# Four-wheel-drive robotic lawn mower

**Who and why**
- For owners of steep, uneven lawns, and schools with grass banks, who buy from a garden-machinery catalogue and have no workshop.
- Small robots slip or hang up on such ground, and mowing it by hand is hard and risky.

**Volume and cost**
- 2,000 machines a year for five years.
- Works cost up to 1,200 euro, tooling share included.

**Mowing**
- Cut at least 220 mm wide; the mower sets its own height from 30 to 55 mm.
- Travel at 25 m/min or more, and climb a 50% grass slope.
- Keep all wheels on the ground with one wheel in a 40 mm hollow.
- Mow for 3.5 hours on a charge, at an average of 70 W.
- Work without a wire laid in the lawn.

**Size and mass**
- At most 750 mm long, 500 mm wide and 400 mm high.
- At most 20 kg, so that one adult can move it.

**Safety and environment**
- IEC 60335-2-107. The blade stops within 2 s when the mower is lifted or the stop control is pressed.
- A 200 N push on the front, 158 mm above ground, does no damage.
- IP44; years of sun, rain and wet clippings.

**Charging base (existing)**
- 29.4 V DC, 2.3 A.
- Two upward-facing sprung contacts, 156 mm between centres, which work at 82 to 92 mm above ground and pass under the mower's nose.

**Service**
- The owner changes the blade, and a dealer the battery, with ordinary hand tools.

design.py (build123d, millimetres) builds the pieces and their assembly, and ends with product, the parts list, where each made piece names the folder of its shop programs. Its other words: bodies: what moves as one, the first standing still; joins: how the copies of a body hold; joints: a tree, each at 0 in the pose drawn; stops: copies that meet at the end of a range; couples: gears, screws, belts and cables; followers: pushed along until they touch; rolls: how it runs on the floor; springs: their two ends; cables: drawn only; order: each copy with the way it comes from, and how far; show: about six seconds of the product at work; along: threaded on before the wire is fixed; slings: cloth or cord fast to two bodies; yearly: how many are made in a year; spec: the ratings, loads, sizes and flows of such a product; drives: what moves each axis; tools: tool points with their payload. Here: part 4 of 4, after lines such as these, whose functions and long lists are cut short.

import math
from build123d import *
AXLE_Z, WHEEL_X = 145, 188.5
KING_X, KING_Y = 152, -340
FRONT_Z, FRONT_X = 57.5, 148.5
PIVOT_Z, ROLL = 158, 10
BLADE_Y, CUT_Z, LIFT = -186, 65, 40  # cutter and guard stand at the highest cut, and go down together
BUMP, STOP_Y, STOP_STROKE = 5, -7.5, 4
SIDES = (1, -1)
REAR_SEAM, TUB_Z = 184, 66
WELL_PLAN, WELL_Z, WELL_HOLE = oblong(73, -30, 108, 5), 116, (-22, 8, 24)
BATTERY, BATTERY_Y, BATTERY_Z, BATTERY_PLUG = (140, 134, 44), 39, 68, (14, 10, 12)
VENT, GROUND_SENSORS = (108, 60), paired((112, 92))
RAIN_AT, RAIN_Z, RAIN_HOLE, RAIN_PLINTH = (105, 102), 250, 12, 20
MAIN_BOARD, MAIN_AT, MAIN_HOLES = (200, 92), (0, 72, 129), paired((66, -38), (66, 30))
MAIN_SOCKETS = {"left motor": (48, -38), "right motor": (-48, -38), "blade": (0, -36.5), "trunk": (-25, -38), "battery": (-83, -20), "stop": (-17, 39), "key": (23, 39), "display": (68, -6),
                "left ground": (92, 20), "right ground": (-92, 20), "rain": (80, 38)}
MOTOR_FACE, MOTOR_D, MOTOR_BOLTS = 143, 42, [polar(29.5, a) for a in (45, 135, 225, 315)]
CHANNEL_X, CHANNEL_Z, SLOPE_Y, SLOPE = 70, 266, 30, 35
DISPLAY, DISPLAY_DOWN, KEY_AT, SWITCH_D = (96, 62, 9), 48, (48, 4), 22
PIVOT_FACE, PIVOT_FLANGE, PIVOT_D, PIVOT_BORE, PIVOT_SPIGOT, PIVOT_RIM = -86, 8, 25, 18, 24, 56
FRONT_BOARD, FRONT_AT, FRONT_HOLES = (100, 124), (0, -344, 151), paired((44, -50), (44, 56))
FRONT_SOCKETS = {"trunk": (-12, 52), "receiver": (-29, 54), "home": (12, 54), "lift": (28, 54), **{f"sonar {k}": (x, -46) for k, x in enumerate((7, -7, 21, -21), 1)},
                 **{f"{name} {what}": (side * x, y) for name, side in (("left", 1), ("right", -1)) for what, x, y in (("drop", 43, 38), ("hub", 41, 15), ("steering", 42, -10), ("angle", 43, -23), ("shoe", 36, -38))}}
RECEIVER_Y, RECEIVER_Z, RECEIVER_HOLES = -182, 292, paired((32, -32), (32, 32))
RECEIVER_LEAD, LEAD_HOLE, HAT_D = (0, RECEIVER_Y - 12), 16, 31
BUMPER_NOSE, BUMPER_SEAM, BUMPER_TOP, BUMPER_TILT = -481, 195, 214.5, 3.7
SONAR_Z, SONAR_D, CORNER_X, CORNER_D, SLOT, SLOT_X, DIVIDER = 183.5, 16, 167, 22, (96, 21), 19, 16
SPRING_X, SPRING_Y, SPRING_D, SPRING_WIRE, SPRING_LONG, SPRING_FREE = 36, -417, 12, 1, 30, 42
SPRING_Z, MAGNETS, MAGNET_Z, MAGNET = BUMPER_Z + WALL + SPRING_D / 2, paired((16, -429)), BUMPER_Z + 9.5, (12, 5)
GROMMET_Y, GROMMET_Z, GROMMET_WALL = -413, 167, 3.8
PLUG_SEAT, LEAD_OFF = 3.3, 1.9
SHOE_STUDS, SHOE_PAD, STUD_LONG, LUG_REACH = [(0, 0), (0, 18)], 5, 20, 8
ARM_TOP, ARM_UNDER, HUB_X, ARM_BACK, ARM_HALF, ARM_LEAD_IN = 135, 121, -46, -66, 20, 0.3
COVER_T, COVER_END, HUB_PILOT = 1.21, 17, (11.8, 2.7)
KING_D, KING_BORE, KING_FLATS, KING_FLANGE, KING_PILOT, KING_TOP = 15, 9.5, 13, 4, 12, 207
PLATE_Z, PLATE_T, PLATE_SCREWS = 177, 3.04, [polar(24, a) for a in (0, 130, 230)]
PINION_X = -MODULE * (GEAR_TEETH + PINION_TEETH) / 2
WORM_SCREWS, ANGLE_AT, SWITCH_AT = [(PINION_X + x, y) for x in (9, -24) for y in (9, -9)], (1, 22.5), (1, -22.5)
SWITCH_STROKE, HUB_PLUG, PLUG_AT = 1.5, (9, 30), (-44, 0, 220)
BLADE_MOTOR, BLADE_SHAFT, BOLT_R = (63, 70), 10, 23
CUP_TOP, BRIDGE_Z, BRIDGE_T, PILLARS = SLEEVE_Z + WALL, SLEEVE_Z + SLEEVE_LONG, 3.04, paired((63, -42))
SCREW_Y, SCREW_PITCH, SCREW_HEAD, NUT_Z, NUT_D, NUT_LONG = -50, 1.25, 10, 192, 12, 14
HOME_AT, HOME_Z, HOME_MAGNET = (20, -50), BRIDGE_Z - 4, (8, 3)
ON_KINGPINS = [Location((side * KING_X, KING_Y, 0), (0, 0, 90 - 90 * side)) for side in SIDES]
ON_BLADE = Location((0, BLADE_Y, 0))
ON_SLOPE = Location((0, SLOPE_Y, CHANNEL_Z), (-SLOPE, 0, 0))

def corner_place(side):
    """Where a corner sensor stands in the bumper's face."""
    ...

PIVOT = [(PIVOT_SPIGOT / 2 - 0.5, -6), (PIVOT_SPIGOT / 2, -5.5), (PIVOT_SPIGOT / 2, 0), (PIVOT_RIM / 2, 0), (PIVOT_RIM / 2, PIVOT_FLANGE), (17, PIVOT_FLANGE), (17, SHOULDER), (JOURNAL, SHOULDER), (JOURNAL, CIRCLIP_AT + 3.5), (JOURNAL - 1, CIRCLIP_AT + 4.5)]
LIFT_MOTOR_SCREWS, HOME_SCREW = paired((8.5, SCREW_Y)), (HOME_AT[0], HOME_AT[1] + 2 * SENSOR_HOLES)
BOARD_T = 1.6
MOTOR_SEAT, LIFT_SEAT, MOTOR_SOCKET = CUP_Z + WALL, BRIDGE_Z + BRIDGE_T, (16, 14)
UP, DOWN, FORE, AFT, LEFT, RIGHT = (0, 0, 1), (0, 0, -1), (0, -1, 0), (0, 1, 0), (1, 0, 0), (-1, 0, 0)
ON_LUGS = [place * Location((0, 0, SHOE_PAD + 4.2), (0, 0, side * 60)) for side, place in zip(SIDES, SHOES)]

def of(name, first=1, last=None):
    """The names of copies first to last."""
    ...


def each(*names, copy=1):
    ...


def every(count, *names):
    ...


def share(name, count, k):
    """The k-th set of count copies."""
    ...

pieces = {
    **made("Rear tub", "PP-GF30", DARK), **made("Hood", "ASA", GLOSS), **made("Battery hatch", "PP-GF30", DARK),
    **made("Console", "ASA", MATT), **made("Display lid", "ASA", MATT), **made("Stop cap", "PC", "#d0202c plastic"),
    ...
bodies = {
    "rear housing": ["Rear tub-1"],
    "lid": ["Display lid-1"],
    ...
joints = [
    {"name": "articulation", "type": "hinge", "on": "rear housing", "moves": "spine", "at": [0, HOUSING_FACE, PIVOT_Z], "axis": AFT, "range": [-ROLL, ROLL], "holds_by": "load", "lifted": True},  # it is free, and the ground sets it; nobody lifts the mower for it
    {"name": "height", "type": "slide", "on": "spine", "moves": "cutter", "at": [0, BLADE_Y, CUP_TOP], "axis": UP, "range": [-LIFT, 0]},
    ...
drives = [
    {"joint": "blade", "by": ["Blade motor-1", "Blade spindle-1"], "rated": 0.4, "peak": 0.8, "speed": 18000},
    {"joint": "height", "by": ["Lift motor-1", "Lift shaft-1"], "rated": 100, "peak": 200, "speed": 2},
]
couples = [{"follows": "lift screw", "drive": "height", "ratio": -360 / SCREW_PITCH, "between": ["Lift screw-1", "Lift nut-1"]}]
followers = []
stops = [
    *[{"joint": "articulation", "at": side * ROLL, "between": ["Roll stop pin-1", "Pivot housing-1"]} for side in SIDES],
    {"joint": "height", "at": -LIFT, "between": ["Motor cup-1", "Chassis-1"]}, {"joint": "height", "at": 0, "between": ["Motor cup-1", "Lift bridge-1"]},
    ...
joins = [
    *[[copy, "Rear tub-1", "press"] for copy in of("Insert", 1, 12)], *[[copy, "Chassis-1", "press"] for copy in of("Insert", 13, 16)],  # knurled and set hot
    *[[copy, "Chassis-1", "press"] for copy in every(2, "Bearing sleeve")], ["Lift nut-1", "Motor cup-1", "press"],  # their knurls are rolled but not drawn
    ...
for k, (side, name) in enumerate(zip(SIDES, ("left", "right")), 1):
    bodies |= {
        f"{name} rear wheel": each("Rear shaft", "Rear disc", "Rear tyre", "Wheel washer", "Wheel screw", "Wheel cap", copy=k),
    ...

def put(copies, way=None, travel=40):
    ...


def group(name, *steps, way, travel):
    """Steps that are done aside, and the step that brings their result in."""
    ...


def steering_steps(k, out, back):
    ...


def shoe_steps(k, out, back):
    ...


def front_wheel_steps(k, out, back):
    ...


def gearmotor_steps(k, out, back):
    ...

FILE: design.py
def rear_wheel_steps(k, out, back):
    return [put(("Left fender-1", "Right fender-1")[k - 1], out), put(share("Fender screw", 3, k), out),
            *group(f"rear wheel {k}", put(f"Rear disc-{k}"), put(f"Rear tyre-{k}", out, 80), way=out, travel=90), put(f"Wheel washer-{k}", out), put(f"Wheel screw-{k}", out), put(f"Wheel cap-{k}", out)]


def on_both_sides(steps):
    return [*steps(1, LEFT, RIGHT), *steps(2, RIGHT, LEFT)]


cutter_steps = [
    put("Foot bush-1", UP), put(every(2, "Guide rod"), UP),
    *group("cutter", put("Motor cup-1"), put("Lift nut-1", DOWN), put("Home magnet-1", UP), put("Blade motor seal-1", UP, 130), put(each("Blade motor", "Blade spindle"), UP, 155), put(every(4, "Blade motor screw"), DOWN), way=UP, travel=160),
    put("Lift screw-1", UP, 70), put("Lift washer-1", UP),
    *group("bridge", put("Lift bridge-1"), put(each("Lift motor", "Lift shaft"), UP), put(every(2, "Lift motor screw"), DOWN), put("Home sensor-1", UP), put("Home sensor screw-1", UP), way=UP, travel=30),
    put(every(2, "Rod screw", "Bridge screw"), UP), put("Set screw-1", FORE, 15), put("Bellows-1", DOWN, 70),
]
cover_steps = group(
    "cover", put("Wing cover-1"), put("Turret seal-1", UP), put("Nose trim-1", UP), put(every(3, "Trim screw"), DOWN), put("Badge plate-1", UP),
    *group("antenna module", put("Turret-1"), put("Receiver bush-1", DOWN), put("RTK receiver-1", UP), put(every(4, "Receiver screw"), UP),
           *group("module top", put("Module frame-1"), put("Antenna cap-1", UP), put(every(4, "Antenna cap screw"), DOWN), way=UP, travel=50), put(every(4, "Module screw"), DOWN, 12), way=UP, travel=40),
    put(every(4, "Turret screw"), DOWN), put("Cover seal-1", DOWN), way=UP, travel=110)
bumper_steps = [
    *group("bumper face", put("Bumper face-1"), put("Sensor insert-1", AFT, 15), put(of("Sonar", 1, 2), FORE, 25), put(every(2, "Bumper magnet"), UP),
           *[put(f"{name}-{k}", tuple(-Plane(corner_place(side)).z_dir), 25) for name, ks in (("Sensor plug", (1, 2)), ("Sonar", (3, 4))) for k, side in zip(ks, SIDES)], way=UP, travel=100),
    put(every(4, "Post washer"), UP), put(every(4, "Post screw"), UP), put(every(2, "Bumper spring"), UP, 70), put("Grommet-1", AFT, 15),
]
spine_steps = [
    put("Chassis-1"), put(share("Insert", 4, 4), AFT),
    *group("pivot", put("Pivot-1"), put("Roll stop pin-1", AFT), put("Pivot seal-1", FORE), put("Pivot liner-1", FORE), put("Pivot liner-2", AFT), way=AFT, travel=20), put(every(4, "Pivot screw"), AFT),
    *on_both_sides(shoe_steps),
    *cutter_steps, *on_both_sides(steering_steps), put("Front board-1", UP, 70), put(every(4, "Front board screw"), UP), *bumper_steps,
    *cover_steps, put(every(6, "Cover screw"), DOWN, 95), put("Bumper cap-1", UP, 70), put(every(4, "Bumper screw"), DOWN, 75),
    put("Guard-1", DOWN, 140), put("Shield-1", DOWN), put(every(4, "Guard screw"), DOWN), *on_both_sides(front_wheel_steps),
]
hood_steps = group(
    "hood", put("Hood-1"), put(each("Stop switch", "Stop plunger"), UP), put("Key switch-1", UP), put(every(2, "Switch nut"), DOWN), put("Display-1", tuple(Plane(ON_SLOPE).z_dir)), put(each("Left band", "Right band"), UP),
    put(every(4, "Band screw"), UP), put("Rain sensor-1", UP), put("Hood seal-1", DOWN),
    *group("console", put("Console-1"), put("Display lid-1", UP), put("Hinge pin-1", LEFT), put("Hinge pin-2", RIGHT), way=UP, travel=40), put(every(4, "Console screw"), DOWN), put("Stop cap-1", UP), way=UP, travel=130)
order = [
    put("Rear tub-1"), put("Vent seal-1", DOWN), put("Vent-1", DOWN), put("Vent nut-1", UP), put(of("Sensor plug", 3, 4), UP), put(every(2, "Ground sensor"), UP), put(share("Insert", 4, 3), FORE),
    *group("pivot housing", put("Pivot housing-1"), put("Pivot bush-1", FORE), put("Journal seal-1", AFT), put("Pivot bush-2", AFT), put("Housing seal-1", AFT, 50), way=FORE, travel=50), put(every(4, "Housing screw"), FORE),
    *on_both_sides(gearmotor_steps),
    *group("spine", *spine_steps, way=FORE, travel=120), put("Thrust washer-1", AFT, 20), put("Pivot circlip-1", AFT, 20),
    put("Main board-1", UP, 70), put(every(4, "Main board screw"), UP), *hood_steps, put(every(4, "Hood screw"), UP),
    *on_both_sides(rear_wheel_steps),
    put("Blade hub-1", DOWN), put("Spindle washer-1", DOWN), put("Spindle screw-1", DOWN), put("Blade-1", DOWN), put(every(4, "Blade screw"), DOWN),
    *group("battery", put("Battery-1"), put("Battery pad-1", UP), way=DOWN, travel=70), *group("hatch", put("Battery hatch-1"), put("Hatch seal-1", UP), way=DOWN, travel=20), put(every(4, "Hatch screw"), DOWN),
]


def cable(d, *legs, finish="black rubber"):
    """A cable through legs (body, place, stations); a station is a point and the way that the cable runs there."""
    stations = [(body, place * Pos(point), place * Pos(Vector(point) + Vector(way).normalized())) for body, place, leg in legs for point, way in leg]
    return {"d": d, "finish": finish, "through": [[body, [round(v, 1) for v in at.position], [round(v, 3) for v in on.position - at.position]] for body, at, on in stations]}


def into(socket, rise=24, leaving=False):
    """The last stretch of a cable, down into its socket on a board."""
    body, at, sockets = ("rear housing", MAIN_AT, MAIN_SOCKETS) if socket.startswith("main ") else ("spine", FRONT_AT, FRONT_SOCKETS)
    leg = [((*sockets[socket.removeprefix("main ")], z), UP if leaving else DOWN) for z in (rise, BOARD_T + 1)]
    return body, Pos(*at), leg[::-1] if leaving else leg


def rear(*stations):
    return "rear housing", Location(), stations


def spine(*stations):
    return "spine", Location(), stations


def through_pivot(x):
    return rear(((x, PIVOT_FACE + PIVOT[-1][1] + 4, PIVOT_Z), FORE)), spine(((x, PIVOT_FACE - 12, PIVOT_Z), FORE))


# Rails
#   battery   7S lithium-ion, 25.9 V, 14 Ah; Mega-Fit plug, 23 A a contact, two to a pole; 20 A fuse on the main board; 7 mm lead with the thermistor's core
#   motors    battery through the 30 A stop relay, whose coil hangs on the stop button's first contact; 12 A rated, 24 A if all peaks meet; 7.5 A fuse to the trunk
#             it is charged through 100 ohms before the relay closes, and measured, so that a welded contact is seen
#   keyed     battery through a 2 A fuse and the key switch, 0.6 A; on each board step-down to 12 V 1 A (gate drive, relay) and 5 V 1 A, and 3.3 V
#   charge    29.4 V, 2.3 A from the two shoes, by stud, nuts and lug, through the trunk, a 4 A fuse and a diode; the controller sees the dock on it
# Main board
#   rear wheel motors, 2 A rated, 4 A peak   a DRV8312 each, limited to 4.1 A, with a shunt; Hall sensors in the same 5 mm cable
#   blade motor, 5.5 A rated, 11 A peak      three IR2104 with 60 V MOSFETs and a shunt; 6 mm cable through the pivot, with a Mega-Fit plug and a small one for the Hall sensors
#   stop button                              first contact drops the relay, second tells the controller to short the windings and keep the relay off
#   two ground sensors                       5 V and an input each; they stop the blade when the rear is lifted
#   key switch, display, rain sensor         keyed rail; 5 V and a serial line; an input
#   gyroscope with tilt sensor, buzzer       on the board, no cable
#   front board                              7 mm trunk through the pivot: motor, keyed and charge rails, ground, CAN
# Front board
#   hub motors, 0.9 A rated, 1.8 A peak      a DRV8312 each, limited to 1.9 A, with a shunt; 4 mm cable with Hall sensors, whose round plug passes arm and kingpin
#   steering and lift motors                 a DRV8871 each, limited to 0.5 and 0.3 A; the lift's encoder is in its cable
#   two drop switches                        an input each; they open, and stop the blade, when a front wheel leaves the ground
#   angle and home sensors, four sonars, RTK receiver: an input and a cable each
#   bumper                                   two Hall sensors on the board, no cable
# All five brushless motors get sine waves on all three legs, timed from their Hall sensors. No plug fits a socket of another kind of circuit.
# Trunk and blade cable are made up on the bench with the pivot on them; their plugs pass its seat and bushes one by one.
# The cables are tied to adhesive mounts; ties and the plugs at the boards aren't drawn
LEAD_AT = (ON_SLOPE * Pos(0, DISPLAY_DOWN, 0)).position
cables = [
    cable(7, rear(((*WELL_HOLE[:2], BATTERY_Z + BATTERY[2] + BATTERY_PLUG[2]), UP), ((*WELL_HOLE[:2], 180), UP), ((-52, 30, 217), (-4, 3, 0))), into("main battery", 50), finish="red rubber"),  # long enough to unplug the pack outside the hatch
    cable(3.5, rear(((0, STOP_Y, CHANNEL_Z - 34), DOWN), ((-5, 25, 205), AFT), ((-14, 85, 190), (0, 3, -1))), into("main stop")),
    cable(3, rear(((*KEY_AT, CHANNEL_Z - 34), DOWN), ((42, 35, 205), (-1, 5, 0)), ((28, 87, 188), (-1, 5, -2))), into("main key")),
    cable(4, rear((tuple(LEAD_AT), DOWN), ((0, LEAD_AT.Y, 222), DOWN), ((34, 68, 186), LEFT)), into("main display", 26)),
    cable(7, into("main trunk", 22, True), rear(((-13, 17, 168), (4, -7, 0))), *through_pivot(-3.8),
          spine(((-30, -137, 162), (-1, -1, 0)), ((-49.5, -180, 166), FORE), ((-49.5, -232, 170), FORE), ((-36, -262, 192), (3, -3, 1))), into("trunk", 20)),
    cable(6, into("main blade", 22, True), rear(((2, 14, 170), FORE)), *through_pivot(3.8), spine(((2, -136, 196), UP), ((0, -162, 238), FORE)),
          ("cutter", ON_BLADE, [((0, 0, CUP_TOP + 20), DOWN), ((0, 0, MOTOR_SEAT + BLADE_MOTOR[1] + MOTOR_SOCKET[1]), DOWN)]), finish="orange rubber"),
    cable(4, spine(((*RECEIVER_LEAD, RECEIVER_Z - 4), DOWN), ((*RECEIVER_LEAD, 276), DOWN), ((-19, -214, 244), (-1, -2, -4)), ((-20, -238, 229), FORE), ((-22, -254, 228), (0, -6, -1))), into("receiver", 32)),
    cable(3.5, ("spine", ON_BLADE, [((0, SCREW_Y + 12.5, LIFT_SEAT + 44), AFT), ((6, SCREW_Y + 26, LIFT_SEAT + 32), DOWN), ((6, SCREW_Y + 26, LIFT_SEAT + 20), DOWN), ((22, SCREW_Y + 32, LIFT_SEAT + 3), LEFT),
                                    ((49, SCREW_Y + 16, BRIDGE_Z - 10), (0, -2, -1)), ((49, SCREW_Y - 10, BRIDGE_Z - 14), FORE)]), into("lift", 34)),
    cable(2.5, ("spine", ON_BLADE, [((HOME_AT[0], HOME_SCREW[1] - 14, LIFT_SEAT + 2.5), FORE), ((19, SCREW_Y - 20, LIFT_SEAT + 2.5), FORE)]), into("home", 30)),
    cable(2.5, rear(((*RAIN_AT, RAIN_Z - 8), DOWN), ((*RAIN_AT, 220), DOWN)), into("main rain", 30)),
]
for k, (side, name, place) in enumerate(zip(SIDES, ("left", "right"), ON_KINGPINS), 1):
    inward, corner, lead, run = (-side, 0, 0), Plane(corner_place(side)), HUB_X - HUB_PILOT[1], ARM_UNDER + 2.5
    cables += [
        cable(5, rear(((side * (MOTOR_FACE - 105), 0, AXLE_Z - 6), inward), ((side * 22, -3, 156), UP), ((side * 40, 6, 180), (side * 2, 3, 0))), into(f"main {name} motor", 28)),
        cable(4, (f"{name} arm", place, [((lead, 0, FRONT_Z), RIGHT), ((lead - 12, 0, FRONT_Z + 12), UP), ((lead - 12, 0, run - 12), UP), ((lead, 0, run), LEFT),
                                         ((-12, 0, run), LEFT), ((0, 0, run + 12), UP), ((0, 0, ARM_TOP + 12), UP)]),
              ("spine", place, [((0, 0, KING_TOP), UP), ((-13, 0, PLUG_AT[2]), RIGHT), (PLUG_AT, RIGHT)])),
        cable(4, ("spine", place, [((PLUG_AT[0] - HUB_PLUG[1], 0, PLUG_AT[2]), RIGHT)]), into(f"{name} hub", 38)),
        cable(3, ("spine", place, [((PINION_X - 57, 0, PLATE_Z - 0.5), UP), ((PINION_X - 57, 0, PLATE_Z + 6), UP)]), spine(((side * 50, KING_Y - 7, 194), (-side, -1, 0))), into(f"{name} steering", 31)),
        cable(2.5, ("spine", place, [((ANGLE_AT[0] - 9, 24, 183.5), (-4, 0, 1)), ((-20, 24, 186), RIGHT), ((-52, 19, 187), RIGHT)]), spine(((side * 60, -358, 198), (-side * 3, -1, 0))), into(f"{name} angle", 30)),
        cable(2.5, ("spine", place, [((SWITCH_AT[0] - 9, -24, 183.5), (-4, 0, 1)), ((-20, -24, 186), RIGHT), ((-52, -18, 190), (-6, 1, 1))]), spine(((side * 64, -316, 203), (-side * 2, 1, 0))), into(f"{name} drop", 34)),
        cable(2.5, rear(((*GROUND_SENSORS[k - 1], TUB_Z + 15.5), UP), ((*GROUND_SENSORS[k - 1], 150), UP), ((side * 102, GROUND_SENSORS[0][1], 160), inward)), into(f"main {name} ground", 21)),
        cable(2.5, ("spine", ON_LUGS[k - 1], [((0, LUG_REACH, 10), UP), ((0, LUG_REACH, 20), UP)]), spine(((side * 54, -379, 182), inward)), into(f"{name} shoe", 15), finish=("red rubber", "black rubber")[k - 1]),
        cable(2.6, ("bumper", Location(), [((side * SLOT_X, BUMPER_NOSE + 21, SONAR_Z), AFT), ((side * 9, -442, 177), (-side, 1, -1))]),
              spine(((side * LEAD_OFF, GROMMET_Y - 7, GROMMET_Z + LEAD_OFF), AFT), ((side * LEAD_OFF, GROMMET_Y + 7, GROMMET_Z + LEAD_OFF), AFT)), into(f"sonar {k}", 8)),
        cable(2.6, ("bumper", Location(), [(tuple(corner.origin - corner.z_dir * 15.8), tuple(-corner.z_dir)), ((side * 145, -430, 182), inward), ((side * 70, -446, 174), (-side * 5, -1, 0)), ((side * 24, -450, 167), inward)]),
              spine(((side * LEAD_OFF, GROMMET_Y - 9, GROMMET_Z - LEAD_OFF), AFT), ((side * LEAD_OFF, GROMMET_Y + 7, GROMMET_Z - LEAD_OFF), AFT), ((side * 11, -396, 168), (side * 2, 1, 0))), into(f"sonar {k + 2}", 7)),
    ]

product = {
    "name": "Four-wheel-drive robotic lawn mower",
    "yearly": 2000,
    "pieces": pieces,
    "bodies": bodies,
    "joins": joins,
    "joints": joints,
    "drives": drives,
    "couples": couples,
    "followers": followers,
    "stops": stops,
    "springs": [{"copy": f"Bumper spring-{k}", "from": ["spine", [side * SPRING_X, SPRING_Y, SPRING_Z]], "to": ["bumper", [side * SPRING_X, SPRING_Y - SPRING_LONG, SPRING_Z]]} for k, side in enumerate(SIDES, 1)],
    "slings": [["Bellows-1", "spine", "cutter"]],  # it is clamped to both and folds between them, never taut
    "rolls": {"along": FORE, "wheels": [[f"{name} {end.lower()} wheel", f"{end} tyre-{k}"] for k, name in enumerate(("left", "right"), 1) for end in ("Rear", "Front")]},
    "tools": [{"on": "Blade-1", "at": [0, BLADE_Y, CUT_Z], "payload_kg": 0}],
    "cables": cables,
    "order": order,
    "show": [
        {"move": {"height": -LIFT, "blade": -720}, "seconds": 1.2},
        {"move": {"roll": 450, "blade": -3600}, "seconds": 2, "steady": True},
        {"move": {"bumper": BUMP, "blade": -3960}, "seconds": 0.3},
        {"move": {"roll": 250, "bumper": 0, "blade": -5040}, "seconds": 0.9},
        {"move": {"left steering": 55, "right steering": 35, "articulation": 5, "height": 0, "blade": -6120}, "seconds": 1},
        {"move": {"left steering": 0, "right steering": 0, "articulation": 0, "blade": -7200}, "seconds": 1},
        {"move": {"stop button": STOP_STROKE}, "seconds": 0.3},
    ],
    "spec": {
        "size": [442, 635, 336], "volts": 25.9, "watts": 70, "ip": 44, "run_hours": 3.5,
        "grams": 16500,
        "loads": [{"joint": "left rear wheel", "newton_metres": 15}, {"joint": "left steering", "newton_metres": 3}, {"on": "Bumper face-1", "newtons": 200, "way": AFT, "at": [0, BUMPER_NOSE, PIVOT_Z]}],
    },
}
